Hello,

We run picking halls for spare parts and want a low mobile robot with a lifting turntable. It drives under a storage rack, lifts it and brings it to the picker, and the rack keeps its heading while the robot turns beneath it. We expect to buy 200 a year. It should be a mid-priced machine.

A rack weighs up to 300 kg and is 1 m square. Its centre of mass is up to 850 mm above the floor and up to 100 mm off the middle. Its flat underside stands at 360 mm and must rise at least 30 mm, within 4 seconds. The legs leave 940 mm clear, and the robot has to turn on the spot between them. Two empty robots must pass in a 1.5 m aisle, so keep each under 720 mm wide. Our mezzanine allows 160 kg for an empty robot.

Loaded, it should travel at 1.3 m/s and hold the rack's heading while turning at 90 degrees a second. The hall is dry (IP20 is enough), but floor joints have edges of up to 5 mm and it may have to start against one. One charge must last an 8-hour shift with the drives working two thirds of the time. Our 48 V charging posts have two contacts 44 mm apart, 107 mm above the floor, which reach out 60 mm. Code labels are stuck to the floor and under the middle of each rack.

People walk in the same aisles. The robot must meet ISO 3691-4 and stop within 1.3 m for someone ahead. One person must be able to push a dead robot away.

Your maker can be any ordinary machine builder with machining, sheet-metal and welding shops, and with outside suppliers for castings, mouldings, gears, printed parts, extrusions, grinding and coatings.

Regards,
Operations, parts logistics

## Design

## What the rack and the floor demand

With 140 kg of robot, the loaded weight is 440 kg, or 4.3 kN. The common centre of mass lies (300 × 850 + 140 × 200) / 440 = 640 mm up. A rack 100 mm off centre moves it by 68 mm. So grip, tipping and height decide the layout. Under the 360 mm rack, cameras, lift, bearing, gear and platform must share one axis.

## Choices weighed

| Question | Chosen | Rejected, and why |
|---|---|---|
| Keeping the drive wheels down | Two rockers and a front beam: three support points for six wheels | Rigid frame: a drive wheel hangs over a dip. Sprung drive wheels: braking needs 440 × 1.5 = 660 N, so 1,320 N on the tyres at a friction of 0.5; that is nearly all of the empty robot's 1,370 N, and its casters would hardly touch |
| Lifting | Four screws, one belt, one motor | Central screw: stands where the cameras look. Scissor with arms at 15°: 3.2 kN / tan 15° = 12 kN of push |
| Shell | Folded and rolled sheet | Moulded shell: large tools for 200 a year |
| Base | 10 mm plate with upright rails | 20 mm plate: about 20 kg more, which uses up the mass allowance |

## Six wheels on three points

The drive wheels sit at mid-length, so the robot turns about its own middle. Each rocker pivots 110 mm behind its wheel, and its trailing caster touches the floor 275 mm behind it. The wheel therefore takes 165/275 = 60 % of the rocker's load. The rockers carry about 70 % of the weight, so the tyres hold about 42 %.

That pivot position limits acceleration. With the rack 100 mm to the rear, the nose goes light at 9.81 × (110 − 68) / (640 − 100) = 0.76 m/s². Sideways, the inner wheel goes light at about 1.3 m/s². The controller therefore keeps ramps and bends to 0.5 m/s².

A rack off to one side puts 2.2 kN on one rocker and 0.87 kN on its caster. At the 20 × 24 mm neck that gives 870 × 74 / 1,920 = 34 MPa, and about 100 MPa with a threefold shock. The bar is S355.

Each wheel motor gives 18 N m, so together they push 2 × 18 / 0.075 = 480 N. Rolling takes about 90 N and the ramp 220 N. At 187 rpm the 150 mm wheels run at 1.47 m/s.

## A base with holes where it needs strength

Wheels, gearboxes and the belt hatch leave two 73 mm strips of plate at mid-length. With the rack 100 mm forward, the front casters push up with 2.1 kN at 253 mm and the front screws push down with 2.6 kN at 153 mm, which leaves about 140 N m, or 420 N m with a threefold shock. The strips alone would see about 170 MPa. The two 12 × 49 mm rails alone see 44 MPa there and 66 MPa at the front screws, and they also carry the lift.

## Lifting without tilting

Rack and carriage weigh 3.2 kN. With the rack 100 mm to one side, two nuts carry 1.8 kN each and the other two are pulled upward by 0.15 kN. Each screw therefore stands on two angular contact bearings, back to back.

The Tr20 × 4 screws have a lead angle of 4°, so they lock themselves. The motor's 12 N m becomes 14.4 N m through the 30:36 pulleys. At an efficiency of 0.27 that lifts 2π × 14.4 / 0.004 × 0.27 = 6 kN. Two 20 mm rods in bronze bushes take side loads.

## Turning under a still rack

A crossed roller bearing of 115 × 240 × 28 mm takes the tilting load, and its bore leaves a 100 mm view for the upward camera. A 1 m rack has 50 kg m² of inertia, so reaching 90°/s in one second takes 79 N m. The 20:150 gear pair gives 11.5 × 7.5 = 86 N m, rated at 80 and 200 at peak.

A skirt under the platform closes the gear off. At full lift its edge is still 5.5 mm below the deck's underside, with 4 mm of gap all round. Nothing electric turns, so there is no slip ring.

Eight rubber-faced bars grip the rack. They stand in one ring at the platform's rim and support it to 203 mm from the middle. A rack 100 mm off centre needs 100 + 490 × 1.5 / 9.81 = 175 mm in a full stop; bars further in, which reach 135 mm, would let it tip at 0.7 m/s².

The ring gear carries the platform only to 142 mm. Should one bar at 197 mm take the whole 2.95 kN, the moment is 2.95 × 55 = 162 N m. Over the bar's length alone that gives 162,000 × 6 / (88 × 15²) = 49 MPa, or about 150 MPa with a threefold shock. Acetal yields at about 65 MPa, so the platform is 6061-T6, which yields at about 240.

## Pieces and how they are made

| Pieces | Material | Process and what it asks |
|---|---|---|
| Base plate, rails, pads | S235 | Laser, weld; tabs and slots locate, fits are cut after welding |
| Rocker and beam bars | S355, 20 mm | Laser; one flat outline each, reamed for the pin |
| Lift base, lift plate | S235 | Laser; ground faces on the base, milled seats in the plate |
| Pivot seats | 6061 | Milled, bored |
| Posts, screw housings | 6061 | Turned from bar |
| Hubs, pins, gears | C45 | Turned; gears hobbed |
| Shell | DC01, 1.5 mm | Laser, fold or roll, weld, powder coat; flat or single-curved faces only |
| Trays, brackets | S235, DC01 | Laser, bend |
| Platform, bars | 6061, PA6 | Milled |
| Platform skirt | 5052 | Spun |

Bought in: gearmotors, casters, tyres, bearings, screws with nuts, belt drive, battery, electronics, scanner, cameras and safety edges.

## Power, leads and stopping

Mean draw is estimated at 173 W. Eight hours take 1,384 Wh of the pack's 50.4 × 30 = 1,512 Wh.

Two servo drives stand on each side tray, with fuses and contactors on the left and the computer and safety controller on the right. Fixed leads are tied below the turning skirt. Leads to the rockers and the lift plate hang in slack loops that end at clips.

A safety controller watches the scanner, the stop buttons, the bumper edges and the wheel speeds. It caps travel at 1.35 m/s with or without a rack, as it cannot sense one. Braking from there at 1.5 m/s² takes 1.35² / 3 = 0.61 m; reaction time comes on top.

## Assembly and service

1. Weld, machine and coat the frame, then fit rockers and beam.
2. Bolt on the lift unit and the trays, then lower the carriage onto the nuts.
3. Add ring gear, battery, nose tray, scanner and bumpers.
4. Fit shell, hoods and platform last.

The belt is changed from below, through the floor hatch. The battery comes out at the tail once the hood and its retainer are off.

## Check against the brief

| Target | Verdict |
|---|---|
| 300 kg, 850 mm high, 100 mm off centre | Met, with ramps and bends held to 0.5 m/s². In a full stop at 1.5 m/s² the rack stays flat: the bars support it to 203 mm from the middle, so it tips on them only at 9.81 × (203 − 100) / 490 = 2.1 m/s². The common centre of mass then bears 68 + 540 × 1.5 / 9.81 = 151 mm ahead of the middle, well short of the front casters' contact at 253 |
| Under 360 mm, lift 30 mm | Met: 346.5 mm lowered, 396.5 raised, so 36.5 of lift |
| Within 4 s | Met: 50 mm at 16 mm/s is 3.1 s |
| Turn within 940 mm | Met: 848 mm circle |
| Under 720 mm wide | Met: 641 mm over the bumper end caps |
| 160 kg | Met as drawn, on estimate: the pieces add up to about 145 kg. The rated scanner, the reserve battery and a larger pack must share the other 15, so the sum has to be redone with them. The sums here take 140, which makes the loaded weight 1 % less |
| 1.3 m/s | Met: the motors reach 1.47 m/s, and the cap of 1.35 below leaves room for 1.3 |
| 90°/s | Met: 120°/s |
| 5 mm edge from rest | To be tested with a centred rack, where a friction of 0.5 falls short: the push shifts load forward, so the front casters need 1.45 × tan 30° = 0.84 kN, while the tyres keep 1.41 kN and give 0.7. Missed with the rack 100 mm forward: the 2.1 kN on the front casters needs 2.1 × tan 30° = 1.2 kN of push, and at a friction of 0.5 the tyres give at most 0.66 kN |
| 8-hour shift | To be tested; the estimated draw takes 92 % of a new pack, so one that has lost more than 8 % falls short. A larger pack has to be worked out |
| Charging post | Met: contacts 107 mm high, 44 apart, 46 behind the bumper's tip, where the post reaches 60 |
| Floor and rack codes | To be tested: one camera looks down from 130 mm, one up from 102 mm below a standing rack; focus and label size have to be matched to that |
| Dry hall, IP20 | To be tested |
| Stop within 1.3 m | To be tested, with a centred rack and with one 100 mm forward; estimate 1.2 m at worst. With the rack forward the tyres carry only about 970 N, and 1.5 m/s² would need a friction of 660 / 970 = 0.7. At 0.5 they brake at 0.5 × 970 / 440 = 1.1 m/s². From the motors' 1.47 m/s that would take 1.47² / 2.2 = 0.98 m, and 1.36 m with 0.38 m of reaction. From the cap of 1.35 m/s it takes 1.35² / 2.2 = 0.83 m, and 0.83 + 0.35 = 1.18 m in all. The scanner's field is set 1.3 m deep. The front of a 1 m rack stands 500 − 355 = 145 mm ahead of the scanner, so 1.3 m is too short: the rated scanner's field must reach more than 1.18 + 0.145 = 1.33 m from it |
| ISO 3691-4 | Missed with this scanner: the standard asks for performance level d in detecting people, and the scanner has no safety rating. One rated to that level must replace it; it is larger and dearer, so the nose slot and the nose tray behind it have to be reworked. The rest is to be tested |
| Pushed by one person | To be tested while the battery has charge: a held key switch frees the wheel brakes. Missed with a flat battery, when 48 V must first be fed in at the dock contacts. A small reserve battery must feed the brake release instead; its size and interlock have to be worked out |
| Mid price | Not costed; pieces and bought units have to be priced before release |

I accept these weak spots:
- The scanner looks forward only, so the robot reverses only into its dock, at 0.15 m/s. The rear edge should then stop it in 15 of its 27 mm, which is to be tested.
- Driving loaded without a pause, a charge lasts about 6 hours.
- The lift motor comes out only after platform and ring gear.

One miss is a question to you. With the rack 100 mm forward, and at a friction of 0.5 with a centred one too, a 5 mm edge can be taken only on the roll, and casters large enough to start against it do not fit. Can the joints on loaded routes be filled or ramped?

Three changes are not yet in the model that follows: the rated scanner, with the nose reworked for it, the reserve battery and the larger pack. The scanner holds up its release, since people could be hurt without it; so does the reserve battery, since a dead robot would block the aisle.

design.py (build123d, millimetres) builds the pieces and their assembly, and ends with product, the parts list, where each made piece names the folder of its shop programs. Its other words: bodies: what moves as one, the first standing still; joins: how the copies of a body hold; joints: a tree, each at 0 in the pose drawn; stops: copies that meet at the end of a range; couples: gears, screws, belts and cables; rolls: how it runs on the floor; cables: drawn only; order: each copy with the way it comes from, and how far; show: about six seconds of the product at work; along: threaded on before the wire is fixed; bends: pressed aside as the other moves; carries: the load of its use; yearly: how many are made in a year; spec: the ratings, loads, sizes and flows of such a product; drives: what moves each axis; tools: tool points with their payload; unit: two parts of one bought reducer or screw. Part 1 of 4:

FILE: design.py
"""Low warehouse carrier with a lifting turntable. The nose points to -y, the robot's left is +x."""
import math

from build123d import *


# Shell
HALF_W, DECK_Z, SKIN = 280, 325, 1.5
NOSE_R, NOSE_Y = 345, 40  # radius of both ends; its centre's distance from the middle
CHAMFER_X, CHAMFER_ANGLE = 253, 35
SEAM_Y, SEAM_GAP = 226, 1
CREASE_Y, SLOPE = 251, 21
SKIRT_Z, BAND_Z, SHELF_Z, HOOD_Z = 62, 84, 130, 188
JAMB_W, SHELF_START = 8, 15
TAB, TAB_ANGLE, TAB_PLAY = (20, 7), 12.5, 0.5  # tabs on the slot walls locate the nose hood
APRON_ANGLE, APRON_Z = 30, 136  # the tail hood's apron covers the opening that the battery slides out through
LUG, LUG_Y = (14, 40), 233.5  # a screw holds each lower corner of the tail hood
SLOT_R, SLOT_Y, SLOT_GAP = 400, 50, 44  # the slot's back wall: radius, centre, half of the scanner's opening
DECK_HOLE = 432
DECK_SCREW = (205, 116)  # x, y
SIDE_SCREW, SIDE_EYE = (129, 122), (179, 98)  # y, z
SWITCH_WINDOW, SOCKET_WINDOW = (-168, 144, 49, 32), (-219, 143, 31, 20)  # y, z, length, height
JOINT_X, JOINT_HOLES = 184, (22, 27)
SEAM_BAR = (410, 205, 250, 22)  # an angle under each seam carries the deck: length, inner and outer edge, leg
LAMP_INNER, LAMP_OUTER = (27.5, 239, 8), (41.2, 249, 16)  # angle round the nose, z, radius
LENS = (126, 48, 3)
LAMP_BOARD, LAMP_BOARD_HOLES, LAMP_BRACKET_R = (100, 28), 40, 319
LAMP_FOOT, LAMP_FOOT_HOLES = 19, (30, 11.5)
STOP_Z, STOP_HOLE, STOP_SCREW_ANGLE, STOP_SCREW_PITCH = 233, 37, 5.2, 26
STOP_PANEL_Y = 365  # latched, the head still stands out 13 for fingers to twist it
REAR_STOP_ANGLE, RELEASE_ANGLE, ANTENNA_ANGLE = 44, -49, -42  # on the tail: the stop button at one corner, brake release and antenna at the other
BUTTON_ANGLE, BUTTON_Z, BUTTON_THREAD = 20.3, 211, 19
SCANNER_Y, SCANNER_D, SCANNER_Z = 355, 44, (117, 187)
SCANNER_HOLES, GUARD_Z, GUARD_W, GUARD_FOOT = (30, 127), 157, 8, (35, 46, 53)  # guard foot: bend, hole, end
SCANNER_GLAND = (12, 155)  # diameter, height
DOCK_Y, DOCK_Z, DOCK_WINDOW = 378, 107, (92, 30)

# Bumpers
CARRIER_W, CARRIER_H, CARRIER_CORNER, BUMPER_END = 12, 25, 55, 156
CARRIER_R, CARRIER_X = NOSE_R + CARRIER_W / 2, HALF_W + 0.5 + CARRIER_W / 2
CARRIER_SCREW_ANGLES = (-49, -25, 0, 25, 49)
NICK, NICK_ANGLES = (1.5, 1), (-48, -26, -6, 6, 26, 48)  # width and depth of the cuts across the carrier's top
EDGE_DEPTH, EDGE_H, GLOW = 27, 22, (3, 6)

# Frame
PLATE, TAPPED_SHEET, BRACKET, BASE_Z = 10, 4, 3, 48
BASE_TOP = BASE_Z + PLATE
BASE_WAIST = 264
HATCH, HATCH_Y = (110, 184), -38  # the belt comes out and its idler is set through this opening
SCREW_PORT, MOTOR_PORT = 56, 62  # the belt passes under each screw's end; the motor's pulley and screws come out downward
HATCH_COVER, HATCH_HOLES = (224, 412), ((95, 0), (44, 194))
SIGHT_TUBE = (100, 2, 57)  # diameter, wall, length: the floor camera looks down it with no pane, and it keeps dust off the belt
LEAD_X, EDGE_LEAD, GLOW_NOTCH = 14, (6, 72), (10, 365)  # ways of the bumpers' leads: hole and its height; notch and its inner end
RAIL_X, RAIL_W, RAIL_H, RAIL_L, RAIL_SCREWS = 120, 12, 49, 390, (-180, -55, 55, 180)  # both tops are milled and tapped in one set-up after welding
RAIL_TAB, RAIL_TAB_Y, WELD_PLAY = (30, 8), 85, 0.25  # tabs locate each rail in the base plate; the play of a slot that is welded
TRAY_Z, TRAY_HALF, TRAY_LEG, TRAY_INNER_LEG = 175, 202, 110, 45
TRAY_TOP = TRAY_Z + TAPPED_SHEET
TRAY_FEET, TRAY_INNER_FEET = (253, (128, 186)), (108, 30)
TRAY_NOTCH = (141, 116, 24)  # the way of a wheel motor's lead: x of its floor, y, width
MODULE_X, MODULE_Y, MODULE_PITCH = (150, 199, 248), 163, 62
DRIVE_X, BOX_X, DRIVE_PITCH = (150, 188), 243, 152
RESISTOR_AT, RESISTOR_PITCH = (172, 104), 36
ROOF_Z, ROOF_X, ROOF_Y, ROOF_LIP, ROOF_POSTS = 259, (131, 146, 216), (170, 66), 8, ((169, 55), (210, 40))  # the harness guards
NOSE_TRAY, NOSE_PILLARS, NOSE_UNITS = (170, -208, -318), (48, (-222, -308)), (84, -265)  # half width, back, front; x, y; x, y
TIE_HOLE, TIE_PITCH, LOGIC_FUSES_Y = 6, 30, -223
PANEL_X, PANEL_SCREWS = 262, (232, (-152, -178))
BATTERY, BATTERY_Y, BATTERY_TRAY_Z = (336, 118, 144), 277, 137  # 14 x 6 cells of size 21700 lie along y at a pitch of 22.5
PILLARS, POST_D = (60, (234, 318)), 16
RETAINER_SCREWS, RETAINER_Y, RETAINER_TRAVEL = (-40, 0, 40), 353, 4  # slots take a pack that is 2 longer or shorter
BATTERY_PAD, BATTERY_PAD_AT = (16, 90, 3), (140, 60)  # x, height: two strips hold the pack off the wall and its cable ties

# Running gear
WHEEL_D, WHEEL_W, WHEEL_X = 150, 50, 216  # x of the inner face
HUB_D, HUB_PILOT, HUB_CIRCLE, HUB_WEB = 126, 40, 63, (10, 20)
ROCKER_X, PIVOT_Y, PIVOT_Z, BAR = 170, 110, 100, 20  # the drive wheel takes three fifths of its rocker's load
NECK_H, NECK_RISE, BAR_TIP = 24, 1, (20, 7)  # a bar runs at full depth into the slot of each pad, just above its seat; its tip lies on the pad
ROCKER_BLEND, BEAM_BLEND, GEARBOX_NECK = (14, 40), (8, 15), (32, 8)  # under a caster's neck: run, radius; at the gearbox: depth, radius
GEARBOX, GEARBOX_Z, GEARBOX_HOLES, GEARBOX_DOWELS, GEARBOX_PAD = 80, (35, 135), 60, ((28, 0), (-28, 0)), 11
DOWEL = (6, 20)  # ISO 2338
REAR_CASTER_Y, BEAM_Y, BEAM_CASTER_X = 250, -278, 130
CASTER_H, CASTER_D, CASTER_TRAIL, CASTER_PLATE, CASTER_HOLES, CASTER_WELL = 105, 75, 25, 92, 72, 144
PIN_D, PIN_BODY, PIN_COLLAR = 25, 36, 28
PIVOT_BEARING = (20, 47, 14)  # 6204
SEAT_W, SEAT_T, SEAT_TOP, SEAT_HOLES = 64, 20, 32, 40
BUFFER_D, BUFFER_H, BELLY_Z, SWING = 30, 8, 75, 3
HEEL_Y, STOP_POST, STOP_POST_L = 64, (100, 308), 28  # buffers: under a rocker's heel, and under its ear
BEAM_SPRING_X, BEAM_SPRING_H, BEAM_PRELOAD, KEEL = 40, 20, 1, 21  # 1100 N/mm each: 61 N m a degree, 136 N m when the keel meets the base plate

# Lift
STROKE, OVERRUN, LEAD = 50, 2, 4
SCREW_X, SCREW_Y, SCREW_D, JOURNAL_D, SCREW_WAY = 77, 153, 20, 15, 30  # Tr20 x 4; the belt slips off between a pulley's flange and the rail
LIFT_BASE_Z, LIFT_BASE_T = BASE_TOP + RAIL_H, 11  # ground flat on both sides
LIFT_BASE_TOP = LIFT_BASE_Z + LIFT_BASE_T
LIFT_PLATE_Z, LIFT_PLATE_T, SEAT_DEPTH, ROD_SEAT = 258, 15, 2, 5  # the seats of the bearing, the nuts and the guide rods are milled
LIFT_PLATE_TOP = LIFT_PLATE_Z + LIFT_PLATE_T
SCREW_BEARING, SCREW_COLLAR = (15, 35, 11), (23, 6)  # 7202, two back to back
HOUSING_D, HOUSING_SPIGOT, HOUSING_FLANGE, HOUSING_CIRCLE, HOUSING_TOP, HOUSING_DROP = 65, 42, 8, 53, 40, 10
NUT_D, NUT_CIRCLE, NUT_FLANGE, NUT_L = 55, 44, 10, 40
SCREW_TEETH, MOTOR_TEETH, BELT_PITCH, BELT_W, PULLEY_Z = 36, 30, 5, 25, 69
LIFT_MOTOR_Y, IDLER, IDLER_D, IDLER_THROW = -165, (-38, -111), 40, 3  # a belt of 1270; it wraps 8 teeth or more of every pulley
GUIDE, GUIDE_D, GUIDE_L, GUIDE_POST_D, GUIDE_SPIGOT, BUSH = (96, 86), 20, 115, 40, 16, (26, 32)
MOTOR_FLANGE, MOTOR_PILOT, MOTOR_CIRCLE, MOTOR_SHAFT, KEY = 60, 50, 70, 14, 5  # 60 mm servo flange
LIFT_MOTOR, TURN_MOTOR = (178, 65), (172, 75)  # length, and that of the gearbox
BRIDGE_Z, BRIDGE_HALF, BRIDGE_W, BRIDGE_FEET, CAMERA_HOLES = 178, 50, 84, (28, 69), 68
CAMERA_H, LENS_GAP, HANGER_W, HANGER_FEET = 48, 0.5, 48, (112, 16)  # the upward camera rides on the lift plate, its lens against its pane
LIMIT_X, LIMIT_Y, LIMIT_Z, FLAG_TIP, FLAG_HOLES = -88, 60, 174, 14, ((-82, 105), (-67, 105))
LIMIT_HEIGHTS = (LIMIT_Z, LIMIT_Z + STROKE + FLAG_TIP)  # an edge of the flag's tip reaches a switch's axis at each end of the stroke
SENSOR_D, SENSOR_L = 12, 45

# Turntable
TURNED = -19
PLATFORM_D, PLATFORM_T, PLATFORM_EDGE = 424, 15, 2
PAN_H, PAN_CORNER = 53.5, 3  # the platform's skirt stays in the deck's hole over the whole stroke, and leaves a gap of 4
CARRIAGE_R = 206  # the carriage stays inside the skirt
CAMERA_HOLE, WINDOW = 100, (186, 3)  # the pane closes the lift plate's bore
PLATFORM_CIRCLE, PLATFORM_SCREW_ANGLES = 256, [q + a for q in (0, 90, 180, 270) for a in (-30, 30)]
RIB, RIB_RADIUS, RIB_HOLES, RIB_CORNER = (88, 12, 8), 197, 50, 4  # one ring at the rim supports a rack to 203 from the middle
FACING = 2  # rubber on each bar grips the load
CARTON, CARTON_AT, CARTON_TURNED, CARTON_WALL = (300, 430, 228), (-5, 3), -22, 3
SLEW_BORE, SLEW_D, SLEW_H, SLEW_RACE, SLEW_INNER, SLEW_OUTER = 115, 240, 28, 178, 139, 217
MODULE, GEAR_TEETH, PINION_TEETH, BACKLASH = 2, 150, 20, 0.1
GEAR_FACE, GEAR_WEB, GEAR_H, GEAR_RECESS, GEAR_LAND, GEAR_RIM = (2, 18), 12, 21, 224, 166, 284
PINION_Z, PINION_HUB, PINION_FACE, PINION_SET_Z = 284, (30, 16), 18, 8
MOTOR_PLATE, MOTOR_PLATE_HOLES, INDEX = (108, 66), (88, 40), (94, -94)

RAIL_THREAD, POST_THREAD, GUIDE_POST_THREAD, SEAT_THREAD, GEAR_THREAD = 12, 15, 18, 17, 12  # depths of blind threads
PITCH = {3: 0.5, 4: 0.7, 5: 0.8, 6: 1, 8: 1.25, 10: 1.5}
CLEAR = {3: 3.4, 4: 4.5, 5: 5.5, 6: 6.6, 8: 9, 10: 11}
CLINCH = {3: (4.2, 6.3, 1.5), 4: (5.4, 7.9, 2), 5: (6.4, 8.7, 2), 6: (8.7, 11, 4)}  # shank, body, height
WELD_NUT_PILOT = 12.5  # DIN 929 M10
UP, DOWN, LEFT, RIGHT, FORE, AFT = (0, 0, 1), (0, 0, -1), (1, 0, 0), (-1, 0, 0), (0, -1, 0), (0, 1, 0)
FOOT = (Align.CENTER, Align.CENTER, Align.MIN)
UNDERSIDE = Plane((0, 0, 0), LEFT, DOWN)
SIDES = (1, -1)


def sin(a): return math.sin(math.radians(a))
def cos(a): return math.cos(math.radians(a))
def tan(a): return math.tan(math.radians(a))
def asin(v): return math.degrees(math.asin(v))


def circle_of(d, count, start=0, at=(0, 0)):
    return [(at[0] + d / 2 * cos(start + 360 * k / count), at[1] + d / 2 * sin(start + 360 * k / count)) for k in range(count)]


def corners(x, y, at=(0, 0)):
    return [(at[0] + i * x, at[1] + j * y) for i in SIDES for j in SIDES]


def on_nose(angle, z=0, r=NOSE_R):
    """The plane that touches the nose at this angle from straight ahead: x round the nose, y up, z outward."""
    return Plane((r * sin(angle), -NOSE_Y - r * cos(angle), z), (cos(angle), sin(angle), 0), (sin(angle), -cos(angle), 0))


END_ANGLE = asin((HALF_W - SKIN - 0.05) / NOSE_R)
CORNER_Y = NOSE_Y + NOSE_R * cos(END_ANGLE)
SHOULDER_Z = DECK_Z - (HALF_W - CHAMFER_X) * tan(CHAMFER_ANGLE)
LAMP_ANGLE, LAMP_Z = (LAMP_INNER[0] + LAMP_OUTER[0]) / 2, (LAMP_INNER[1] + LAMP_OUTER[1]) / 2
CARRIER_ANGLE = asin((CARRIER_X - CARRIER_CORNER) / (CARRIER_R - CARRIER_CORNER))
CARRIER_BEND_Y = NOSE_Y + (CARRIER_R - CARRIER_CORNER) * cos(CARRIER_ANGLE)
CARRIER_HOLES = [tuple(on_nose(a, 0, CARRIER_R).origin)[:2] for a in CARRIER_SCREW_ANGLES] + [(s * CARRIER_X, -BUMPER_END - 14) for s in SIDES]
SCREWS = corners(SCREW_X, SCREW_Y)
GUIDES = [(s * GUIDE[0], s * GUIDE[1]) for s in SIDES]
IDLER_SCREW = (IDLER[0] + IDLER_THROW, IDLER[1])
PINION_Y = MODULE * (GEAR_TEETH + PINION_TEETH) / 2
SLEW_SEAT = SLEW_D + 0.2  # the backlash is set after the bearing is bolted down
SLEW_Z, NUT_Z = LIFT_PLATE_TOP - SEAT_DEPTH, LIFT_PLATE_Z + SEAT_DEPTH
GEAR_Z = SLEW_Z + SLEW_H
PLATFORM_Z = GEAR_Z + GEAR_H + SKIN
SCREW_TOP = NUT_Z + STROKE + OVERRUN
SEAT_OFFSET = (PIN_BODY + SEAT_T) / 2
SEAT_SCREWS = [p for s in SIDES for p in corners(SEAT_OFFSET, SEAT_HOLES / 2, (s * ROCKER_X, PIVOT_Y))] + corners(SEAT_HOLES / 2, SEAT_OFFSET, (0, BEAM_Y))
SEAT_DOWELS = [(s * ROCKER_X + k * SEAT_OFFSET, PIVOT_Y) for s in SIDES for k in SIDES] + [(0, BEAM_Y + k * SEAT_OFFSET) for k in SIDES]
BUFFERS = [(s * ROCKER_X, HEEL_Y) for s in SIDES]
BEAM_SPRINGS = [(s * BEAM_SPRING_X, BEAM_Y) for s in SIDES]
STOP_POSTS = [(s * STOP_POST[0], STOP_POST[1]) for s in SIDES]
HATCH_SCREWS = sorted({p for hole in HATCH_HOLES for p in corners(*hole)})
CASTERS = [(s * ROCKER_X, REAR_CASTER_Y) for s in SIDES] + [(s * BEAM_CASTER_X, BEAM_Y) for s in SIDES]
TRAY_SCREWS = [p for y in TRAY_FEET[1] for p in corners(TRAY_FEET[0], y)]
PILLAR_SPOTS, NOSE_PILLAR_SPOTS = ([(s * x, y) for s in SIDES for y in rows] for x, rows in (PILLARS, NOSE_PILLARS))
SCANNER_BACK = SCANNER_Y - SCANNER_D / 2
SCANNER_FEET = [(s * 36, -SCANNER_BACK - 18) for s in SIDES]
DOCK_FEET = [(s * 35, DOCK_Y - 32) for s in SIDES]
LIMIT_FEET = [(LIMIT_X + s * 8, LIMIT_Y + 19) for s in SIDES]
RIB_SPOTS = [Rot(0, 0, 45 * k) * Pos(0, RIB_RADIUS) for k in range(8)]
RIB_SCREWS = [tuple((spot * Pos(s * RIB_HOLES / 2, 0)).position)[:2] for spot in RIB_SPOTS for s in SIDES]
PLATFORM_SCREWS = [(PLATFORM_CIRCLE / 2 * cos(a), PLATFORM_CIRCLE / 2 * sin(a)) for a in PLATFORM_SCREW_ANGLES]


# ---------------------------------------------------------------- sketches and hole features

def strip(points, t, radii=None):
    """Section of a bent sheet that lies to the left of a line through points; inside radius t unless given."""
    pts = [Vector(*p) for p in points]
    ways = [(b - a).normalized() for a, b in zip(pts, pts[1:])]
    lefts = [Vector(-w.Y, w.X) for w in ways]
    edges = []
    for off in (0, t):
        here = pts[0] + lefts[0] * off
        for k, (a, b) in enumerate(zip(ways, ways[1:])):
            turn = math.degrees(math.atan2(a.cross(b).Z, a.dot(b)))
            inside = radii[k] if radii else t
            r = inside + t if turn > 0 else -inside
            centre = pts[k + 1] - a * (r * tan(turn / 2)) + lefts[k] * r
            start, middle, end = (centre - n * (r - off) for n in (lefts[k], (lefts[k] + lefts[k + 1]).normalized(), lefts[k + 1]))
            edges += [Edge.make_line(here, start), Edge.make_three_point_arc(start, middle, end)]
            here = end
        edges.append(Edge.make_line(here, pts[-1] + lefts[-1] * off))
    edges += [Edge.make_line(pts[k], pts[k] + lefts[k] * t) for k in (0, -1)]
    return facing_up(Face(Wire(edges)))


def facing_up(face):
    return face if face.normal_at().Z > 0 else -face


def outline(points):
    """A polygon; a third number rounds that corner."""
    face = facing_up(Face(Wire.make_polygon([p[:2] for p in points])))
    for p in points:
        if len(p) > 2:
            face = face.fillet_2d(p[2], [face.vertices().sort_by_distance((p[0], p[1], 0))[0]])
    return facing_up(face)


def sector(r, t, start, end, centre_y=-NOSE_Y):
    """Section of a rolled sheet of outer radius r, between two angles from straight ahead."""
    inner, outer = ([(q * sin(a), centre_y - q * cos(a)) for a in (start, (start + end) / 2, end)] for q in (r - t, r))
    return facing_up(Face(Wire([Edge.make_three_point_arc(*inner), Edge.make_three_point_arc(*outer), Edge.make_line(inner[0], outer[0]), Edge.make_line(inner[2], outer[2])])))


def bumper_line(off):
    """The carrier's centre line round the nose, moved outward by off."""
    x, r, c = CARRIER_X + off, CARRIER_R + off, CARRIER_CORNER + off
    half = (90 + CARRIER_ANGLE) / 2
    edges = [Edge.make_three_point_arc(*(on_nose(a, 0, r).origin for a in (-CARRIER_ANGLE, 0, CARRIER_ANGLE)))]
    for s in SIDES:
        middle = (s * (x - c + c * sin(half)), -CARRIER_BEND_Y - c * cos(half))
        edges += [Edge.make_three_point_arc(on_nose(s * CARRIER_ANGLE, 0, r).origin, middle, (s * x, -CARRIER_BEND_Y)), Edge.make_line((s * x, -CARRIER_BEND_Y), (s * x, -BUMPER_END))]
    return edges


def bumper_band(inner, outer):
    ends = [Edge.make_line((s * (CARRIER_X + inner), -BUMPER_END), (s * (CARRIER_X + outer), -BUMPER_END)) for s in SIDES]
    return facing_up(Face(Wire(bumper_line(inner) + bumper_line(outer) + ends)))


def hull(circles):
    """The outline that a band takes round circles (x, y, r), given anticlockwise; one of negative radius presses it in from outside."""
    runs = []
    for (x0, y0, r0), (x1, y1, r1) in zip(circles, circles[1:] + circles[:1]):
        runs.append(math.degrees(math.atan2(y1 - y0, x1 - x0)) - 90 + asin((r0 - r1) / math.hypot(x1 - x0, y1 - y0)))
    point = lambda c, a: (c[0] + c[2] * cos(a), c[1] + c[2] * sin(a))
    edges = []
    for k, c in enumerate(circles):
        before, after = runs[k - 1], runs[k]
        wrap = (after - before) % math.copysign(360, c[2])
        edges += [Edge.make_three_point_arc(point(c, before), point(c, before + wrap / 2), point(c, after)), Edge.make_line(point(c, after), point(circles[(k + 1) % len(circles)], after))]
    return facing_up(Face(Wire(edges)))


def gear_outline(teeth):
    """Involute teeth of 20 degrees, one of them on +x."""
    pitch = MODULE * teeth / 2
    base, tip, root = pitch * cos(20), pitch + MODULE, pitch - 1.25 * MODULE
    involute = lambda r: math.degrees(math.sqrt(max(r / base, 1) ** 2 - 1) - math.acos(min(base / r, 1)))
    half = lambda r: 90 / teeth - math.degrees(BACKLASH / 2 / pitch) + involute(pitch) - involute(r)
    low = max(base, root)
    edges = []
    for k in range(teeth):
        point = lambda r, a: (r * cos(360 * k / teeth + a), r * sin(360 * k / teeth + a))
        for s in SIDES:
            edges.append(Edge.make_three_point_arc(*(point(r, s * half(r)) for r in (low, (low + tip) / 2, tip))))
            if low > root:
                edges.append(Edge.make_line(point(root, s * half(low)), point(low, s * half(low))))
        edges.append(Edge.make_three_point_arc(point(tip, -half(tip)), point(tip, 0), point(tip, half(tip))))
        edges.append(Edge.make_three_point_arc(point(root, half(low)), point(root, 180 / teeth), point(root, 360 / teeth - half(low))))
    return facing_up(Face(Wire(edges)))


def turned(profile):
    """Half section (r, z) for a revolve about z."""
    return Plane.XZ * outline(profile)


def bore(d, spots, plane=Plane.XY, depth=None):
    """Plain holes at spots on a plane: through all, or so deep behind it."""
    tools = [Solid.make_cylinder(d / 2, depth + 1 if depth else 2000, Plane(plane.from_local_coords((x, y, -(depth or 1000))), z_dir=plane.z_dir)) for x, y in spots]
    add(tools, mode=Mode.SUBTRACT)


def tap_profile(d, depth):
    core, drilled = (d - PITCH[d]) / 2, depth + 3 * PITCH[d]
    return [(0, 0), (d / 2, 0), (d / 2, -depth), (core, -depth), (core, -drilled), (0, -drilled - core / tan(59))]


def tap(d, spots, plane, depth):
    """Blind tapped holes, drilled three pitches deeper than the thread."""
    tool = Solid.revolve(turned(tap_profile(d, depth)), 360, Axis.Z)
    add([plane.location * Pos(x, y) * tool for x, y in spots], mode=Mode.SUBTRACT)


def reamed(d, spots, plane, depth):
    """Blind H7 holes, which end in the drill's point."""
    tool = Solid.revolve(turned([(0, 0), (d / 2, 0), (d / 2, -depth), (0, -depth - d / 2 / tan(59))]), 360, Axis.Z)
    add([plane.location * Pos(x, y) * tool for x, y in spots], mode=Mode.SUBTRACT)


def countersink(d, spots, plane, sunk=0):
    """Holes for ISO 10642 heads, flush or sunk."""
    bore(CLEAR[d], spots, plane)
    small, large = CLEAR[d] / 2 - 0.5, 1.12 * d + sunk
    tool = Solid.make_cone(small, large, large - small, Plane.XY.offset(small - large))
    add([plane.location * Pos(x, y) * tool for x, y in spots], mode=Mode.SUBTRACT)


def level(z):
    return Plane.XY.offset(z)


# ---------------------------------------------------------------- shell: DC01, laser-cut, folded or rolled, TIG-welded

def cover_section(bottom):
    right = [(HALF_W, bottom), (HALF_W, SHOULDER_Z), (CHAMFER_X, DECK_Z)]
    return Plane.XZ * strip(right + [(-x, z) for x, z in right[::-1]], SKIN)


def make_body_cover():
    with BuildPart() as cover:
        extrude(cover_section(SKIRT_Z), CORNER_Y, both=True)
        with BuildSketch(Plane.YZ):  # room for the hoods and the bumper carriers
            for s in SIDES:
                with Locations((s * (SEAM_Y + 50), HOOD_Z - SEAM_GAP + 100), (s * (BUMPER_END - 2 + 50), BAND_Z - 100)):
                    Rectangle(100, 200)
        extrude(amount=HALF_W + 1, both=True, mode=Mode.SUBTRACT)
        with BuildSketch(Plane.YZ.offset(HALF_W)):
            for y, z, length, height in (SWITCH_WINDOW, SOCKET_WINDOW):
                with Locations((y, z)):
                    Rectangle(length, height)
        extrude(amount=-SKIN, mode=Mode.SUBTRACT)
        bore(DECK_HOLE, [(0, 0)])
        bore(CLEAR[6], corners(*DECK_SCREW))
        bore(CLEAR[4], [(x + s * JOINT_HOLES[0] / 2, y) for x, y in corners(JOINT_X, SEAM_Y - JOINT_HOLES[1] / 2) for s in SIDES])
        bore(CLEAR[6] + 0.4, [(s * SIDE_SCREW[0], SIDE_SCREW[1]) for s in SIDES], Plane.YZ)
        bore(CLEAR[10], [(s * SIDE_EYE[0], SIDE_EYE[1]) for s in SIDES], Plane.YZ)
    return cover.part


def slope_z(angle, r=NOSE_R): return DECK_Z - (NOSE_Y + r * cos(angle) - CREASE_Y) * tan(SLOPE)
def chamfer_z(angle, r=NOSE_R): return DECK_Z - (r * abs(sin(angle)) - CHAMFER_X) * tan(CHAMFER_ANGLE)


# where the hood's slope and its chamfer meet on the nose
PEAK_ANGLE = min((a / 100 for a in range(4500, 5300)), key=lambda a: abs(slope_z(a) - chamfer_z(a)))


def make_hood_top():
    mitre = 0.8  # the corner weld fills this gap and is ground flush; its bead is not drawn
    slope = Plane((0, -CREASE_Y, DECK_Z), LEFT, (0, -sin(SLOPE), cos(SLOPE)))
    flat = lambda plane, p: tuple(plane.to_local_coords(p))[:2]
    with BuildPart() as hood:
        extrude(Pos(0, -SEAM_Y - SEAM_GAP) * cover_section(HOOD_Z), CORNER_Y - SEAM_Y - SEAM_GAP, dir=FORE)
        crease = strip([(-CORNER_Y + 1, DECK_Z), (-CREASE_Y, DECK_Z), (-CREASE_Y - 4 * cos(SLOPE), DECK_Z - 4 * sin(SLOPE))], SKIN)
        extrude(Plane.YZ * crease, CHAMFER_X - 2.5, both=True)
        rim = [flat(slope, on_nose(a, slope_z(a)).origin) for a in (PEAK_ANGLE * k / 10 for k in range(-10, 11))]
        rim[0], rim[-1] = (rim[0][0] + mitre, rim[0][1] - mitre), (rim[-1][0] - mitre, rim[-1][1] - mitre)
        with BuildSketch(slope):
            with BuildLine():
                Spline(*rim)
                Polyline(rim[-1], (CHAMFER_X + 0.5, -3), (-CHAMFER_X - 0.5, -3), rim[0])
            make_face()
        extrude(amount=-SKIN)
        for s in SIDES:  # the chamfer runs on to the nose's rim
            cheek = Plane((s * CHAMFER_X, 0, DECK_Z), AFT, (s * sin(CHAMFER_ANGLE), 0, cos(CHAMFER_ANGLE)))
            on_cheek = lambda x, y: flat(cheek, (s * x, -y, DECK_Z - (x - CHAMFER_X) * tan(CHAMFER_ANGLE)))
            edge = [on_cheek(NOSE_R * sin(a), NOSE_Y + NOSE_R * cos(a)) for a in (PEAK_ANGLE + 0.2, PEAK_ANGLE + 2.2, END_ANGLE - 0.3)]
            with BuildSketch(cheek):
                with BuildLine():
                    ThreePointArc(*edge)
                    Polyline(edge[2], on_cheek(NOSE_R * sin(END_ANGLE - 0.3), CORNER_Y - 1), on_cheek(CHAMFER_X + 1.5, CORNER_Y - 1), on_cheek(CHAMFER_X + 1.5, CREASE_Y + 1), edge[0])
                make_face()
            extrude(amount=-SKIN)
        bore(CLEAR[4], [(k * JOINT_X + s * JOINT_HOLES[0] / 2, -SEAM_Y - JOINT_HOLES[1] / 2) for k in SIDES for s in SIDES])
    return hood.part


LUG_SCREW_Z = HOOD_Z + LUG[1] / 4


def make_tail_hood_top():
    with BuildPart() as hood:
        add(make_hood_top())
        bore(CLEAR[4], [(-LUG_Y, LUG_SCREW_Z)], Plane.YZ)
    return hood.part


def fascia_blank(bottom):
    """The rolled wall under a hood top, cut square to the sheet along the top's underside."""
    under = lambda a: min(slope_z(a) - SKIN / cos(SLOPE), chamfer_z(a) - SKIN / cos(CHAMFER_ANGLE)) - 0.02
    peak = min((a / 100 for a in range(4500, 5300)), key=lambda a: abs(slope_z(a) - SKIN / cos(SLOPE) - chamfer_z(a) + SKIN / cos(CHAMFER_ANGLE)))
    with BuildPart() as wall:
        extrude(Pos(0, 0, bottom) * sector(NOSE_R, SKIN, -END_ANGLE, END_ANGLE), DECK_Z - bottom)
        for first, last, count in ((-peak, peak, 24), (peak, END_ANGLE + 1, 4), (-END_ANGLE - 1, -peak, 4)):
            angles = [first + (last - first) * k / count for k in range(count + 1)]
            gates = [Wire.make_polygon([on_nose(a, z, r).origin for r, z in ((NOSE_R - 6, under(a)), (NOSE_R + 4, under(a)), (NOSE_R + 4, DECK_Z + 5), (NOSE_R - 6, DECK_Z + 5))]) for a in angles]
            add(Solid.make_loft(gates), mode=Mode.SUBTRACT)
    return wall.part


def stop_holes(angle):
    """The opening for a recessed stop button, and the holes for its bracket."""
    bore(STOP_HOLE, [(0, STOP_Z)], on_nose(angle), 5)
    for s in SIDES:
        bore(CLEAR[4], [(0, STOP_Z + k * STOP_SCREW_PITCH / 2) for k in SIDES], on_nose(angle + s * STOP_SCREW_ANGLE), 5)


def make_nose_fascia():
    with BuildPart() as fascia:
        add(fascia_blank(HOOD_Z))
        for s in SIDES:
            lamp = hull([(s * NOSE_R * sin(a - LAMP_ANGLE), z, r) for a, z, r in (LAMP_INNER, LAMP_OUTER)])
            extrude(on_nose(s * LAMP_ANGLE) * lamp, 12, both=True, mode=Mode.SUBTRACT)
            bore(BUTTON_THREAD + 0.3, [(0, BUTTON_Z)], on_nose(s * BUTTON_ANGLE), 5)
        stop_holes(0)
    return fascia.part


def make_tail_fascia():
    apron = APRON_ANGLE - math.degrees(SEAM_GAP / NOSE_R)
    with BuildPart() as fascia:
        add(fascia_blank(APRON_Z + SEAM_GAP))
        for s in SIDES:
            extrude(sector(NOSE_R + 2, 6, s * apron, s * (END_ANGLE + 1)), HOOD_Z, mode=Mode.SUBTRACT)
        stop_holes(REAR_STOP_ANGLE)
        for angle in (RELEASE_ANGLE, ANTENNA_ANGLE):
            bore(BUTTON_THREAD + 0.3, [(0, STOP_Z)], on_nose(angle), 5)
    return fascia.part


def make_nose_band():
    jamb = END_ANGLE - math.degrees(JAMB_W / NOSE_R)
    with BuildPart() as band:
        extrude(Pos(0, 0, BAND_Z) * sector(NOSE_R, SKIN, -END_ANGLE, END_ANGLE), HOOD_Z - SEAM_GAP - BAND_Z)
        extrude(Pos(0, 0, SHELF_Z) * sector(NOSE_R + 2, 6, -jamb, jamb), HOOD_Z, mode=Mode.SUBTRACT)
    return band.part


def make_tail_wall():
    with BuildPart() as wall:
        extrude(Pos(0, 0, BAND_Z) * sector(NOSE_R, SKIN, -END_ANGLE, END_ANGLE), HOOD_Z - SEAM_GAP - BAND_Z)
        extrude(Pos(0, 0, APRON_Z) * sector(NOSE_R + 2, 6, -APRON_ANGLE, APRON_ANGLE), HOOD_Z, mode=Mode.SUBTRACT)
        with BuildSketch(on_nose(0, DOCK_Z)):
            RectangleRounded(*DOCK_WINDOW, 4)
        extrude(amount=-10, mode=Mode.SUBTRACT)
    return wall.part


def make_tail_lug():
    with BuildPart() as lug:
        with BuildSketch():
            RectangleRounded(*LUG, 3)
        extrude(amount=TAPPED_SHEET)
        bore(4, [(0, LUG_SCREW_Z - HOOD_Z)])
    return lug.part


def make_slot_shelf():
    """The left half of the slot's floor; the right half is the same piece turned over."""
    with BuildPart() as shelf:
        with BuildSketch():
            with Locations((0, -NOSE_Y)):
                Circle(NOSE_R - SKIN)
            with Locations((0, SLOT_Y)):
                Circle(SLOT_R - SKIN - 4, mode=Mode.SUBTRACT)
            with Locations((SHELF_START, 0)):
                Rectangle(HALF_W - SKIN - 1.5 - SHELF_START, 1000, align=(Align.MIN, Align.CENTER), mode=Mode.INTERSECT)
            add(hull([(0, -SCANNER_Y, SCANNER_D / 2 + 4), (0, -SCANNER_Y + 50, SCANNER_D / 2 + 33)]), mode=Mode.SUBTRACT)
        extrude(amount=SKIN)
    return shelf.part


SLOT_ANGLES = (asin(SLOT_GAP / SLOT_R), asin((HALF_W - SKIN - 0.05) / SLOT_R))


def make_slot_wall():
    half, tab = (SLOT_ANGLES[1] - SLOT_ANGLES[0]) / 2, math.degrees(TAB[0] / 2 / SLOT_R)
    with BuildPart() as wall:
        extrude(sector(SLOT_R, SKIN, -half, half, 0), HOOD_Z - SHELF_Z + TAB[1])
        for start, end in ((-half - 1, -TAB_ANGLE - tab), (tab - TAB_ANGLE, TAB_ANGLE - tab), (TAB_ANGLE + tab, half + 1)):
            extrude(Pos(0, 0, HOOD_Z - SHELF_Z) * sector(SLOT_R + 2, 6, start, end, 0), TAB[1], mode=Mode.SUBTRACT)
    return wall.part


SEAM_BAR_THREADS = [p for s in SIDES for p in corners(JOINT_HOLES[0] / 2, JOINT_HOLES[1] / 2, (s * JOINT_X, SEAM_Y))]


def make_seam_bar():
    length, inner, outer, leg = SEAM_BAR
    with BuildPart() as bar:
        extrude(Plane.YZ * strip([(outer, -leg), (outer, 0), (inner, 0)], BRACKET), length / 2, both=True)
        bore(DECK_HOLE + 2, [(0, 0)])
        bore(4, SEAM_BAR_THREADS)
    return bar.part


STOP_FOOT_R = NOSE_R - SKIN - 0.15


def make_stop_bracket():
    foot, wall = on_nose(STOP_SCREW_ANGLE, 0, STOP_FOOT_R), STOP_HOLE / 2 + 1
    half = [tuple(foot.from_local_coords((u, 0, 0)))[:2] for u in (8, (wall - foot.origin.X) / cos(STOP_SCREW_ANGLE))] + [(wall, -STOP_PANEL_Y)]
    with BuildPart() as bracket:
        extrude(strip([(-x, y) for x, y in half] + half[::-1], SKIN), STOP_SCREW_PITCH / 2 + 8, both=True)
        bore(22.3, [(0, 0)], Plane.XZ)  # IEC 60947-5-1 panel hole
        for s in SIDES:
            bore(CLINCH[4][0], [(0, k * STOP_SCREW_PITCH / 2) for k in SIDES], on_nose(s * STOP_SCREW_ANGLE, 0, STOP_FOOT_R), 3)
    return bracket.part


def make_lamp_lens():
    half = math.degrees(LENS[0] / 2 / (NOSE_R - SKIN))
    with BuildPart() as lens:
        extrude(sector(NOSE_R - SKIN, LENS[2], -half, half, 0), LENS[1] / 2, both=True)
    return lens.part


LAMP_RISE = LAMP_Z - HOOD_Z - SKIN


def make_lamp_bracket():
    with BuildPart() as bracket:
        extrude(Plane.YZ * strip([(-LAMP_FOOT, 0), (0, 0), (0, LAMP_RISE + 9)], SKIN), LAMP_BOARD_HOLES / 2 + 7, both=True)
        bore(CLINCH[3][0], [(s * LAMP_BOARD_HOLES / 2, LAMP_RISE) for s in SIDES], Plane.XZ)
        bore(CLINCH[3][0], [(s * LAMP_FOOT_HOLES[0] / 2, -LAMP_FOOT_HOLES[1]) for s in SIDES])
    return bracket.part


def lamp_spot(s):
    return Pos(0, -NOSE_Y, HOOD_Z + SKIN) * Rot(0, 0, s * LAMP_ANGLE) * Pos(0, -LAMP_BRACKET_R)


def make_slot_ceiling():
    half = math.degrees((TAB[0] / 2 + TAB_PLAY) / SLOT_R)
    with BuildPart() as ceiling:
        add(make_slot_shelf())
        for a in (sum(SLOT_ANGLES) / 2 + k * TAB_ANGLE for k in SIDES):
            extrude(sector(SLOT_R + TAB_PLAY, SKIN + 2 * TAB_PLAY, a - half, a + half, SLOT_Y), SKIN, mode=Mode.SUBTRACT)
        bore(CLEAR[3], [tuple((lamp_spot(1) * Pos(k * LAMP_FOOT_HOLES[0] / 2, -LAMP_FOOT_HOLES[1])).position)[:2] for k in SIDES])
    return ceiling.part


def make_lamp_board():
    with BuildPart() as board:
        Box(*LAMP_BOARD, 1.6, align=FOOT)
        bore(3.2, [(s * LAMP_BOARD_HOLES / 2, 0) for s in SIDES])
    return board.part


def make_scanner_bracket():
    with BuildPart() as bracket:
        extrude(Plane.YZ * strip([(-SCANNER_BACK - 28, 0), (-SCANNER_BACK + BRACKET, 0), (-SCANNER_BACK + BRACKET, SCANNER_Z[1] - BASE_TOP)], BRACKET), GUARD_FOOT[2] + 2, both=True)
        bore(CLEAR[5], SCANNER_FEET)
        bore(CLEAR[3], [(s * SCANNER_HOLES[0] / 2, SCANNER_HOLES[1] - BASE_TOP) for s in SIDES], Plane.XZ)
        bore(3, [(s * GUARD_FOOT[1], GUARD_Z - BASE_TOP) for s in SIDES], Plane.XZ)
        bore(SCANNER_GLAND[0] + 4, [(0, SCANNER_GLAND[1] - BASE_TOP)], Plane.XZ)
    return bracket.part


def make_scanner_guard():
    r, flare, back = SCANNER_D / 2 + 0.5, 24, SCANNER_D / 2
    tip = -r / sin(flare)
    half = [(GUARD_FOOT[2], back), ((back - tip) * tan(flare), back)]
    with BuildPart() as guard:
        section = strip(half + [(0, tip)] + [(-x, y) for x, y in half[::-1]], SKIN, (SKIN, r, SKIN))
        extrude(section, GUARD_W / 2, both=True)
        bore(CLEAR[3], [(s * GUARD_FOOT[1], 0) for s in SIDES], Plane.XZ)
    return guard.part


def make_bumper_carrier():
    with BuildPart() as carrier:
        extrude(bumper_band(-CARRIER_W / 2, CARRIER_W / 2), CARRIER_H)
        countersink(4, CARRIER_HOLES, level(CARRIER_H))
        with Locations(*[on_nose(a, CARRIER_H, CARRIER_R) for a in NICK_ANGLES]):
            Box(NICK[0], 2 * NICK[1], CARRIER_W + 2, mode=Mode.SUBTRACT)
        bore(EDGE_LEAD[0], [(LEAD_X, EDGE_LEAD[1] - BASE_TOP)], Plane.XZ)  # the safety edge's lead
    return carrier.part


# ---------------------------------------------------------------- frame and running gear

def make_base_plate():
    with BuildPart() as base:
        with BuildSketch():
            end = facing_up(Face(Wire(bumper_line(CARRIER_W / 2) + [Edge.make_line(*((s * (CARRIER_X + CARRIER_W / 2), -BUMPER_END) for s in SIDES))])))
            add([end, Rot(0, 0, 180) * end])
            Rectangle(2 * BASE_WAIST, 2 * BUMPER_END)
            for s in SIDES:  # openings for wheel and gearbox
                half = [(HALF_W, WHEEL_D / 2 + 7), (WHEEL_X - 5, WHEEL_D / 2 + 7, 5), (WHEEL_X - 5, GEARBOX / 2 + 6, 3), (ROCKER_X - GEARBOX / 2 - 2, GEARBOX / 2 + 6, 3)]
                add(outline([(s * p[0], *p[1:]) for p in half] + [(s * p[0], -p[1], *p[2:]) for p in half[::-1]]), mode=Mode.SUBTRACT)
            with Locations(*[(s * LEAD_X, s * (GLOW_NOTCH[1] + 30)) for s in SIDES]):  # leads of the light strips
                SlotOverall(60, GLOW_NOTCH[0], 90, mode=Mode.SUBTRACT)
            with Locations((0, HATCH_Y)):
                RectangleRounded(*HATCH, 20, mode=Mode.SUBTRACT)
            with Locations((0, LIFT_MOTOR_Y + MOTOR_PORT / 2)):
                RectangleRounded(MOTOR_PORT, 2 * MOTOR_PORT, 8, mode=Mode.SUBTRACT)
            with Locations(*corners(RAIL_X, RAIL_TAB_Y)):
                Rectangle(RAIL_W + WELD_PLAY, RAIL_TAB[0] + 2 * WELD_PLAY, mode=Mode.SUBTRACT)
        extrude(amount=PLATE)
        bore(SCREW_PORT, SCREWS)
        bore(CASTER_WELL, CASTERS)
        bore(CLEAR[8], SEAT_SCREWS + STOP_POSTS)
        bore(DOWEL[0], SEAT_DOWELS)  # H7; the dowels set the wheels' toe
        bore(CLEAR[6], TRAY_SCREWS + PILLAR_SPOTS + NOSE_PILLAR_SPOTS)
        bore(8, BUFFERS + BEAM_SPRINGS)
        bore(5, SCANNER_FEET + DOCK_FEET)
        bore(4, CARRIER_HOLES + [(-x, -y) for x, y in CARRIER_HOLES] + HATCH_SCREWS)
    return base.part


def make_floor_hatch():
    with BuildPart() as hatch:
        with BuildSketch():
            RectangleRounded(*HATCH_COVER, 30)
        extrude(amount=SKIN)
        bore(SIGHT_TUBE[0] - 2 * SIGHT_TUBE[1], [(0, 0)])
        bore(CLEAR[4], HATCH_SCREWS)
    return hatch.part


def make_sight_tube():
    d, wall, length = SIGHT_TUBE
    with BuildPart() as tube:
        Cylinder(d / 2, length, align=FOOT)
        bore(d - 2 * wall, [(0, 0)])
    return tube.part


def rail_blank(height):
    with BuildPart() as rail:
        Box(RAIL_W, RAIL_L, height, align=FOOT)
        with Locations(*[(0, s * RAIL_TAB_Y, -RAIL_TAB[1]) for s in SIDES]):
            Box(RAIL_W, *RAIL_TAB, align=FOOT)
    return rail.part


def make_frame_rail():
    with BuildPart() as rail:
        add(rail_blank(RAIL_H))
        tap(6, [(0, y) for y in RAIL_SCREWS], level(RAIL_H), RAIL_THREAD)
    return rail.part


BAR_TOP = CASTER_H + NECK_RISE + NECK_H - PIVOT_Z


def bar_end(caster, run, radius):
    """The end of a bar, welded into the slot of a caster's pad, caster away from the pivot: (along, up) from the pivot."""
    edge, under, pad, tip = caster - CASTER_PLATE / 2, BAR_TOP - NECK_H, CASTER_H + PLATE - PIVOT_Z, caster + BAR_TIP[0]
    return [(edge - run, under, radius), (caster, under), (caster, pad), (tip, pad), (tip, pad + BAR_TIP[1], 2), (edge + 4, BAR_TOP, 30)]


def bar_slot(turn, thickness):
    """The slot for a bar, from the middle of a pad out toward this angle."""
    extrude(Rot(0, 0, turn) * outline([(x, s * (BAR + WELD_PLAY) / 2) for x, s in ((0, -1), (CASTER_PLATE, -1), (CASTER_PLATE, 1), (0, 1))]), thickness, mode=Mode.SUBTRACT)


def heel(along):
    """A point of the face that lies flat on a buffer when the bar has swung to its stop."""
    return along, (BASE_TOP + BUFFER_H - PIVOT_Z) / cos(SWING) + abs(along) * tan(SWING)


def make_rocker_bar():
    depth, radius = GEARBOX_NECK
    under, pad = (GEARBOX_Z[1] + rise - PIVOT_Z for rise in (NECK_RISE, GEARBOX_PAD))
    front, neck = -PIVOT_Y - GEARBOX / 2 + 8, -PIVOT_Y + GEARBOX / 2 + radius
    nose = [(neck + radius, under + depth, 30), (front, pad + 10, 5), (front, pad), (-PIVOT_Y, pad), (-PIVOT_Y, under), (neck, under, radius)]
    belly = [(*heel(neck), 2), (*heel(HEEL_Y - PIVOT_Y + BUFFER_D / 2 + 3), 10), (28, BELLY_Z - PIVOT_Z, 15)]
    with BuildPart() as bar:
        extrude(outline([*nose, *belly, *bar_end(REAR_CASTER_Y - PIVOT_Y, *ROCKER_BLEND), (10, BAR_TOP, 40)]), BAR / 2, both=True)
        bore(PIN_D, [(0, 0)])
    return bar.part


def make_beam_bar():
    keel, seat = (BASE_TOP - PIVOT_Z) / cos(SWING) + KEEL * tan(SWING), BASE_TOP + BEAM_SPRING_H - BEAM_PRELOAD - PIVOT_Z
    half = [(KEEL, keel), (KEEL, seat, 3), (BEAM_SPRING_X + BUFFER_D / 2 + 3, seat, 5), *bar_end(BEAM_CASTER_X, *BEAM_BLEND)]
    with BuildPart() as bar:
        extrude(outline(half + [(-p[0], *p[1:]) for p in half[::-1]]), BAR / 2, both=True)
        bore(PIN_D, [(0, 0)])
    return bar.part


def make_gearbox_pad():
    with BuildPart() as pad:
        with BuildSketch():
            RectangleRounded(GEARBOX, GEARBOX, 6)
        extrude(amount=GEARBOX_PAD)
        bar_slot(90, GEARBOX_PAD)
        bore(CLEAR[8], corners(GEARBOX_HOLES / 2, GEARBOX_HOLES / 2))
        bore(DOWEL[0], GEARBOX_DOWELS)  # H7, square to the pivot's bore
    return pad.part


def make_caster_pad():
    with BuildPart() as pad:
        with BuildSketch():
            RectangleRounded(CASTER_PLATE, CASTER_PLATE, 10)
        extrude(amount=PLATE)
        bar_slot(180, PLATE)
        bore(8, corners(CASTER_HOLES / 2, CASTER_HOLES / 2))
    return pad.part


def make_rear_caster_pad():
    """The left one, with the ear that meets the stop post; the right one is the same piece turned over."""
    hole, corner = CASTER_HOLES / 2, (CASTER_PLATE - CASTER_HOLES) / 2
    ear = (STOP_POST[0] - ROCKER_X, STOP_POST[1] - REAR_CASTER_Y, BUFFER_D / 2 + 2)
    with BuildPart() as pad:
        extrude(hull([(hole, -hole, corner), (hole, hole, corner), ear, (-hole, -hole, corner)]), PLATE)
        bar_slot(-90, PLATE)
        bore(8, corners(hole, hole))
    return pad.part


STOP_POST_PROFILE = [(BUFFER_D / 2 - 0.5, 0), (BUFFER_D / 2, 0.5), (BUFFER_D / 2, STOP_POST_L - 0.5), (BUFFER_D / 2 - 0.5, STOP_POST_L)]


def make_stop_post():
    with BuildPart() as stop:
        revolve(turned([(0, 0), *STOP_POST_PROFILE, (0, STOP_POST_L)]), Axis.Z)
        bore(8, [(0, 0)])
    return stop.part


PIN_PROFILE = [(PIVOT_BEARING[0] / 2 - 0.8, PIN_BODY / 2 + PIVOT_BEARING[2]), (PIVOT_BEARING[0] / 2 + 0.005, PIN_BODY / 2 + PIVOT_BEARING[2] - 0.8),
               (PIVOT_BEARING[0] / 2 + 0.005, PIN_BODY / 2), (PIN_D / 2 - 0.5, PIN_BODY / 2), (PIN_D / 2 + 0.025, PIN_BODY / 2 - 1)]  # k5 journals, 0.05 tight in the bar
PIN_HEAD = [(PIN_COLLAR / 2 - 0.5, PIN_BODY / 2), (PIN_COLLAR / 2, PIN_BODY / 2 - 0.5), (PIN_COLLAR / 2, BAR / 2), (PIN_PROFILE[-1][0], BAR / 2)]  # pressed in up to this collar


def make_pivot_pin():
    half = [(0, PIN_PROFILE[0][1])] + PIN_PROFILE
    with BuildPart() as pin:
        revolve(turned(half[:-2] + PIN_HEAD + [(r, -z) for r, z in half[::-1]]), Axis.Z)
    return pin.part


SEAT_FOOT = PIVOT_Z - BASE_TOP
SEAT_OUTLINE = [(-SEAT_W / 2, -SEAT_FOOT), (SEAT_W / 2, -SEAT_FOOT), (SEAT_W / 2, SEAT_TOP, 20), (-SEAT_W / 2, SEAT_TOP, 20)]
SEAT_RELIEF, LEAD_IN, SEAT_GRIP, SEAT_DOWEL_DEPTH = 41, 0.5, 0.01, 13


def make_pivot_seat():
    r, depth = (PIVOT_BEARING[1] - SEAT_GRIP) / 2, PIVOT_BEARING[2]  # K7 for a 6204
    with BuildPart() as seat:
        extrude(outline(SEAT_OUTLINE), -SEAT_T)
        revolve(turned([(0, 0), (r + LEAD_IN, 0), (r, -LEAD_IN), (r, -depth), (SEAT_RELIEF / 2, -depth), (SEAT_RELIEF / 2, -SEAT_T), (0, -SEAT_T)]), Axis.Z, mode=Mode.SUBTRACT)
        tap(8, [(s * SEAT_HOLES / 2, -SEAT_T / 2) for s in SIDES], Plane.XZ.offset(SEAT_FOOT), SEAT_THREAD)
        reamed(DOWEL[0], [(0, -SEAT_T / 2)], Plane.XZ.offset(SEAT_FOOT), SEAT_DOWEL_DEPTH)
    return seat.part


HUB_OUTSIDE = [(HUB_D / 2 - 1, 0), (HUB_D / 2 - 0.05, 1), (HUB_D / 2 - 0.05, WHEEL_W - 1), (HUB_D / 2 - 1, WHEEL_W)]  # room for the tyre's adhesive

HUB_OUTER_CUP = [(54, WHEEL_W), (53, WHEEL_W - 1), (53, HUB_WEB[1] + 2), (51, HUB_WEB[1]), (HUB_PILOT / 2, HUB_WEB[1])]
HUB_INNER_CUP = [(HUB_PILOT / 2, HUB_WEB[0] + LEAD_IN), (HUB_PILOT / 2 + LEAD_IN, HUB_WEB[0]), (51, HUB_WEB[0]), (53, HUB_WEB[0] - 2), (53, 1), (54, 0)]


def make_wheel_hub():
    with BuildPart() as hub:
        revolve(turned(HUB_OUTSIDE + HUB_OUTER_CUP + HUB_INNER_CUP), Axis.Z)
        bore(CLEAR[8], circle_of(HUB_CIRCLE, 6))  # the gearmotor's output flange
    return hub.part


TRAY_OUTER, TRAY_INNER = HALF_W - SKIN, RAIL_X + RAIL_W / 2 - TAPPED_SHEET
ROOF_SCREWS = [(x, s * y) for x, y in ROOF_POSTS for s in SIDES]
RESISTOR_SCREWS = [(RESISTOR_AT[0] + s * RESISTOR_PITCH / 2, RESISTOR_AT[1]) for s in SIDES]
TRAY_THREADS = ([(x, s * MODULE_Y + k * MODULE_PITCH / 2) for x in MODULE_X for s in SIDES for k in SIDES] + [(x, s * DRIVE_PITCH / 2) for x in (*DRIVE_X, BOX_X) for s in SIDES]
                + [(PANEL_SCREWS[0], y) for y in PANEL_SCREWS[1]] + ROOF_SCREWS + RESISTOR_SCREWS)


def make_side_tray():
    section = strip([(TRAY_FEET[0] - 13, BASE_TOP), (TRAY_OUTER, BASE_TOP), (TRAY_OUTER, TRAY_TOP), (TRAY_INNER, TRAY_TOP), (TRAY_INNER, LIFT_BASE_TOP + TAPPED_SHEET), (TRAY_INNER_FEET[0] - 9, LIFT_BASE_TOP + TAPPED_SHEET)], TAPPED_SHEET)
    with BuildPart() as tray:
        extrude(Plane.XZ * section, TRAY_HALF, both=True)
        with BuildSketch():  # two outer legs astride the wheel, one inner leg
            with Locations((TRAY_OUTER, 0)):
                Rectangle(18, 2 * TRAY_LEG)
            with Locations(*[(TRAY_INNER - 20, s * (TRAY_INNER_LEG + 100)) for s in SIDES]):
                Rectangle(58, 200)
            with Locations(*[(TRAY_NOTCH[0] - 20, s * TRAY_NOTCH[1]) for s in SIDES]):
                RectangleRounded(40, TRAY_NOTCH[2], 6)
        extrude(amount=TRAY_TOP, mode=Mode.SUBTRACT)
        with Locations((TRAY_OUTER, 0, BASE_TOP)):
            Box(100, 2 * TRAY_LEG, 20, mode=Mode.SUBTRACT)
        with BuildSketch(Plane.YZ.offset(TRAY_OUTER)):
            with Locations(*[(s * SWITCH_WINDOW[0], SWITCH_WINDOW[1]) for s in SIDES]):
                RectangleRounded(SWITCH_WINDOW[2] + 2, SWITCH_WINDOW[3] + 2, 2)
        extrude(amount=-TAPPED_SHEET, mode=Mode.SUBTRACT)
        leg = Plane.YZ.offset(TRAY_OUTER)
        bore(CLINCH[6][0], [(s * SIDE_SCREW[0], SIDE_SCREW[1]) for s in SIDES], leg, 5)
        bore(WELD_NUT_PILOT, [(s * SIDE_EYE[0], SIDE_EYE[1]) for s in SIDES], leg, 5)
        bore(CLINCH[6][0], [p for p in TRAY_SCREWS if p[0] > 0], level(BASE_TOP + TAPPED_SHEET), 5)
        bore(CLEAR[6], [(TRAY_INNER_FEET[0], s * TRAY_INNER_FEET[1]) for s in SIDES] + [(DECK_SCREW[0], s * DECK_SCREW[1]) for s in SIDES])
        bore(4, TRAY_THREADS, level(TRAY_TOP), 5)
    return tray.part


ROOF_TIES = [(x, s * y) for s in SIDES for x, rows in ((142, (14, 42, 100, 128, 156)), (158, (14, 42, 100, 128)), (180, (14, 42, 100)), (196, (14,))) for y in rows]


def make_harness_guard():
    """A roof over the drives: the leads are tied up under it, out of the way of the skirt, the gear and the lift plate."""
    inner, shoulder, outer = ROOF_X
    with BuildPart() as guard:
        extrude(Plane.XZ * strip([(outer, SKIN), (inner, SKIN), (inner, -ROOF_LIP)], SKIN), ROOF_Y[0], both=True)
        for s in SIDES:
            extrude(outline([(shoulder, s * ROOF_Y[0]), (outer, s * ROOF_Y[1]), (outer, s * ROOF_Y[0])]), SKIN, mode=Mode.SUBTRACT)
        bore(CLEAR[4], ROOF_SCREWS)
        bore(TIE_HOLE, ROOF_TIES)
    return guard.part


NOSE_THREADS = [(s * NOSE_UNITS[0] + k * DRIVE_PITCH / 2, NOSE_UNITS[1]) for s in SIDES for k in SIDES] + [(s * MODULE_PITCH / 2, LOGIC_FUSES_Y) for s in SIDES]


def make_nose_tray():
    half, back, front = NOSE_TRAY
    side = [(half - 50, front, 20), (half, front + 22, 10), (half, back, 6)]
    with BuildPart() as tray:
        extrude(outline(side + [(-p[0], *p[1:]) for p in side[::-1]]), TAPPED_SHEET)
        bore(CLEAR[6], NOSE_PILLAR_SPOTS)
        bore(4, NOSE_THREADS)
        bore(TIE_HOLE, [(k * TIE_PITCH, y) for k in range(-5, 6) if abs(k) > 1 for y in (back - 8, back - 26)])
    return tray.part


def post_profile(length):
    return [(POST_D / 2 - 0.5, 0), (POST_D / 2, 0.5), (POST_D / 2, length - 0.5), (POST_D / 2 - 0.5, length)]


def post(length):
    with BuildPart() as bar:
        revolve(turned([(0, 0), *post_profile(length), (0, length)]), Axis.Z)
        tap(6, [(0, 0)], level(length), POST_THREAD)
        tap(6, [(0, 0)], Plane.XY.reverse(), POST_THREAD)
    return bar.part


DECK_POST_L, PILLAR_L = DECK_Z - SKIN - TRAY_TOP, BATTERY_TRAY_Z - BASE_TOP


def make_deck_post():
    return post(DECK_POST_L)


def make_battery_pillar():
    return post(PILLAR_L)


BATTERY_WALL_Y = BATTERY_Y - BATTERY[1] / 2 - BATTERY_PAD[2]


def make_battery_tray():
    half, front, back, lip = BATTERY[0] / 2 + 1 + BRACKET, BATTERY_WALL_Y - BRACKET, BATTERY_Y + BATTERY[1] / 2, 24
    wall, end, (flare, flare_angle) = 110, front + 79, (16, 25)
    with BuildPart() as tray:
        extrude(Pos(0, front + 10) * (Plane.XZ * strip([(-half, lip), (-half, 0), (half, 0), (half, lip)], BRACKET)), end - front - 10, dir=AFT)
        for s in SIDES:  # flared ends lead the pack in
            run = [(s * half, end), (s * half, end + 6), (s * (half + flare * sin(flare_angle)), end + 6 + flare * cos(flare_angle))]
            extrude(Pos(0, 0, 3 * BRACKET) * strip(run[::s], BRACKET), lip - 3 * BRACKET)
        extrude(Plane.YZ * strip([(front, wall), (front, 0), (front + 20, 0)], BRACKET), half - 20, both=True)  # the leads that cross the robot are tied to this wall
        bore(TIE_HOLE, [(k * TIE_PITCH, row * TIE_PITCH) for k in range(-4, 5) for row in (1, 2, 3)], Plane.XZ.offset(-front), BRACKET)
        extrude(outline([(-half + 10, end), (half - 10, end), (half - 10, back - 6, 8), (55, RETAINER_Y + 9, 20), (-55, RETAINER_Y + 9, 20), (-half + 10, back - 6, 8)]), BRACKET)
        bore(CLINCH[5][0], [(x, RETAINER_Y) for x in RETAINER_SCREWS])
        bore(CLEAR[6], PILLAR_SPOTS)
    return tray.part


BATTERY_GROOVE = 5  # grooves under the pack clear the pillars' screws
FOAM, FOAM_GAP = (90, 16, 3), 2  # the retainer squeezes its pad by a third
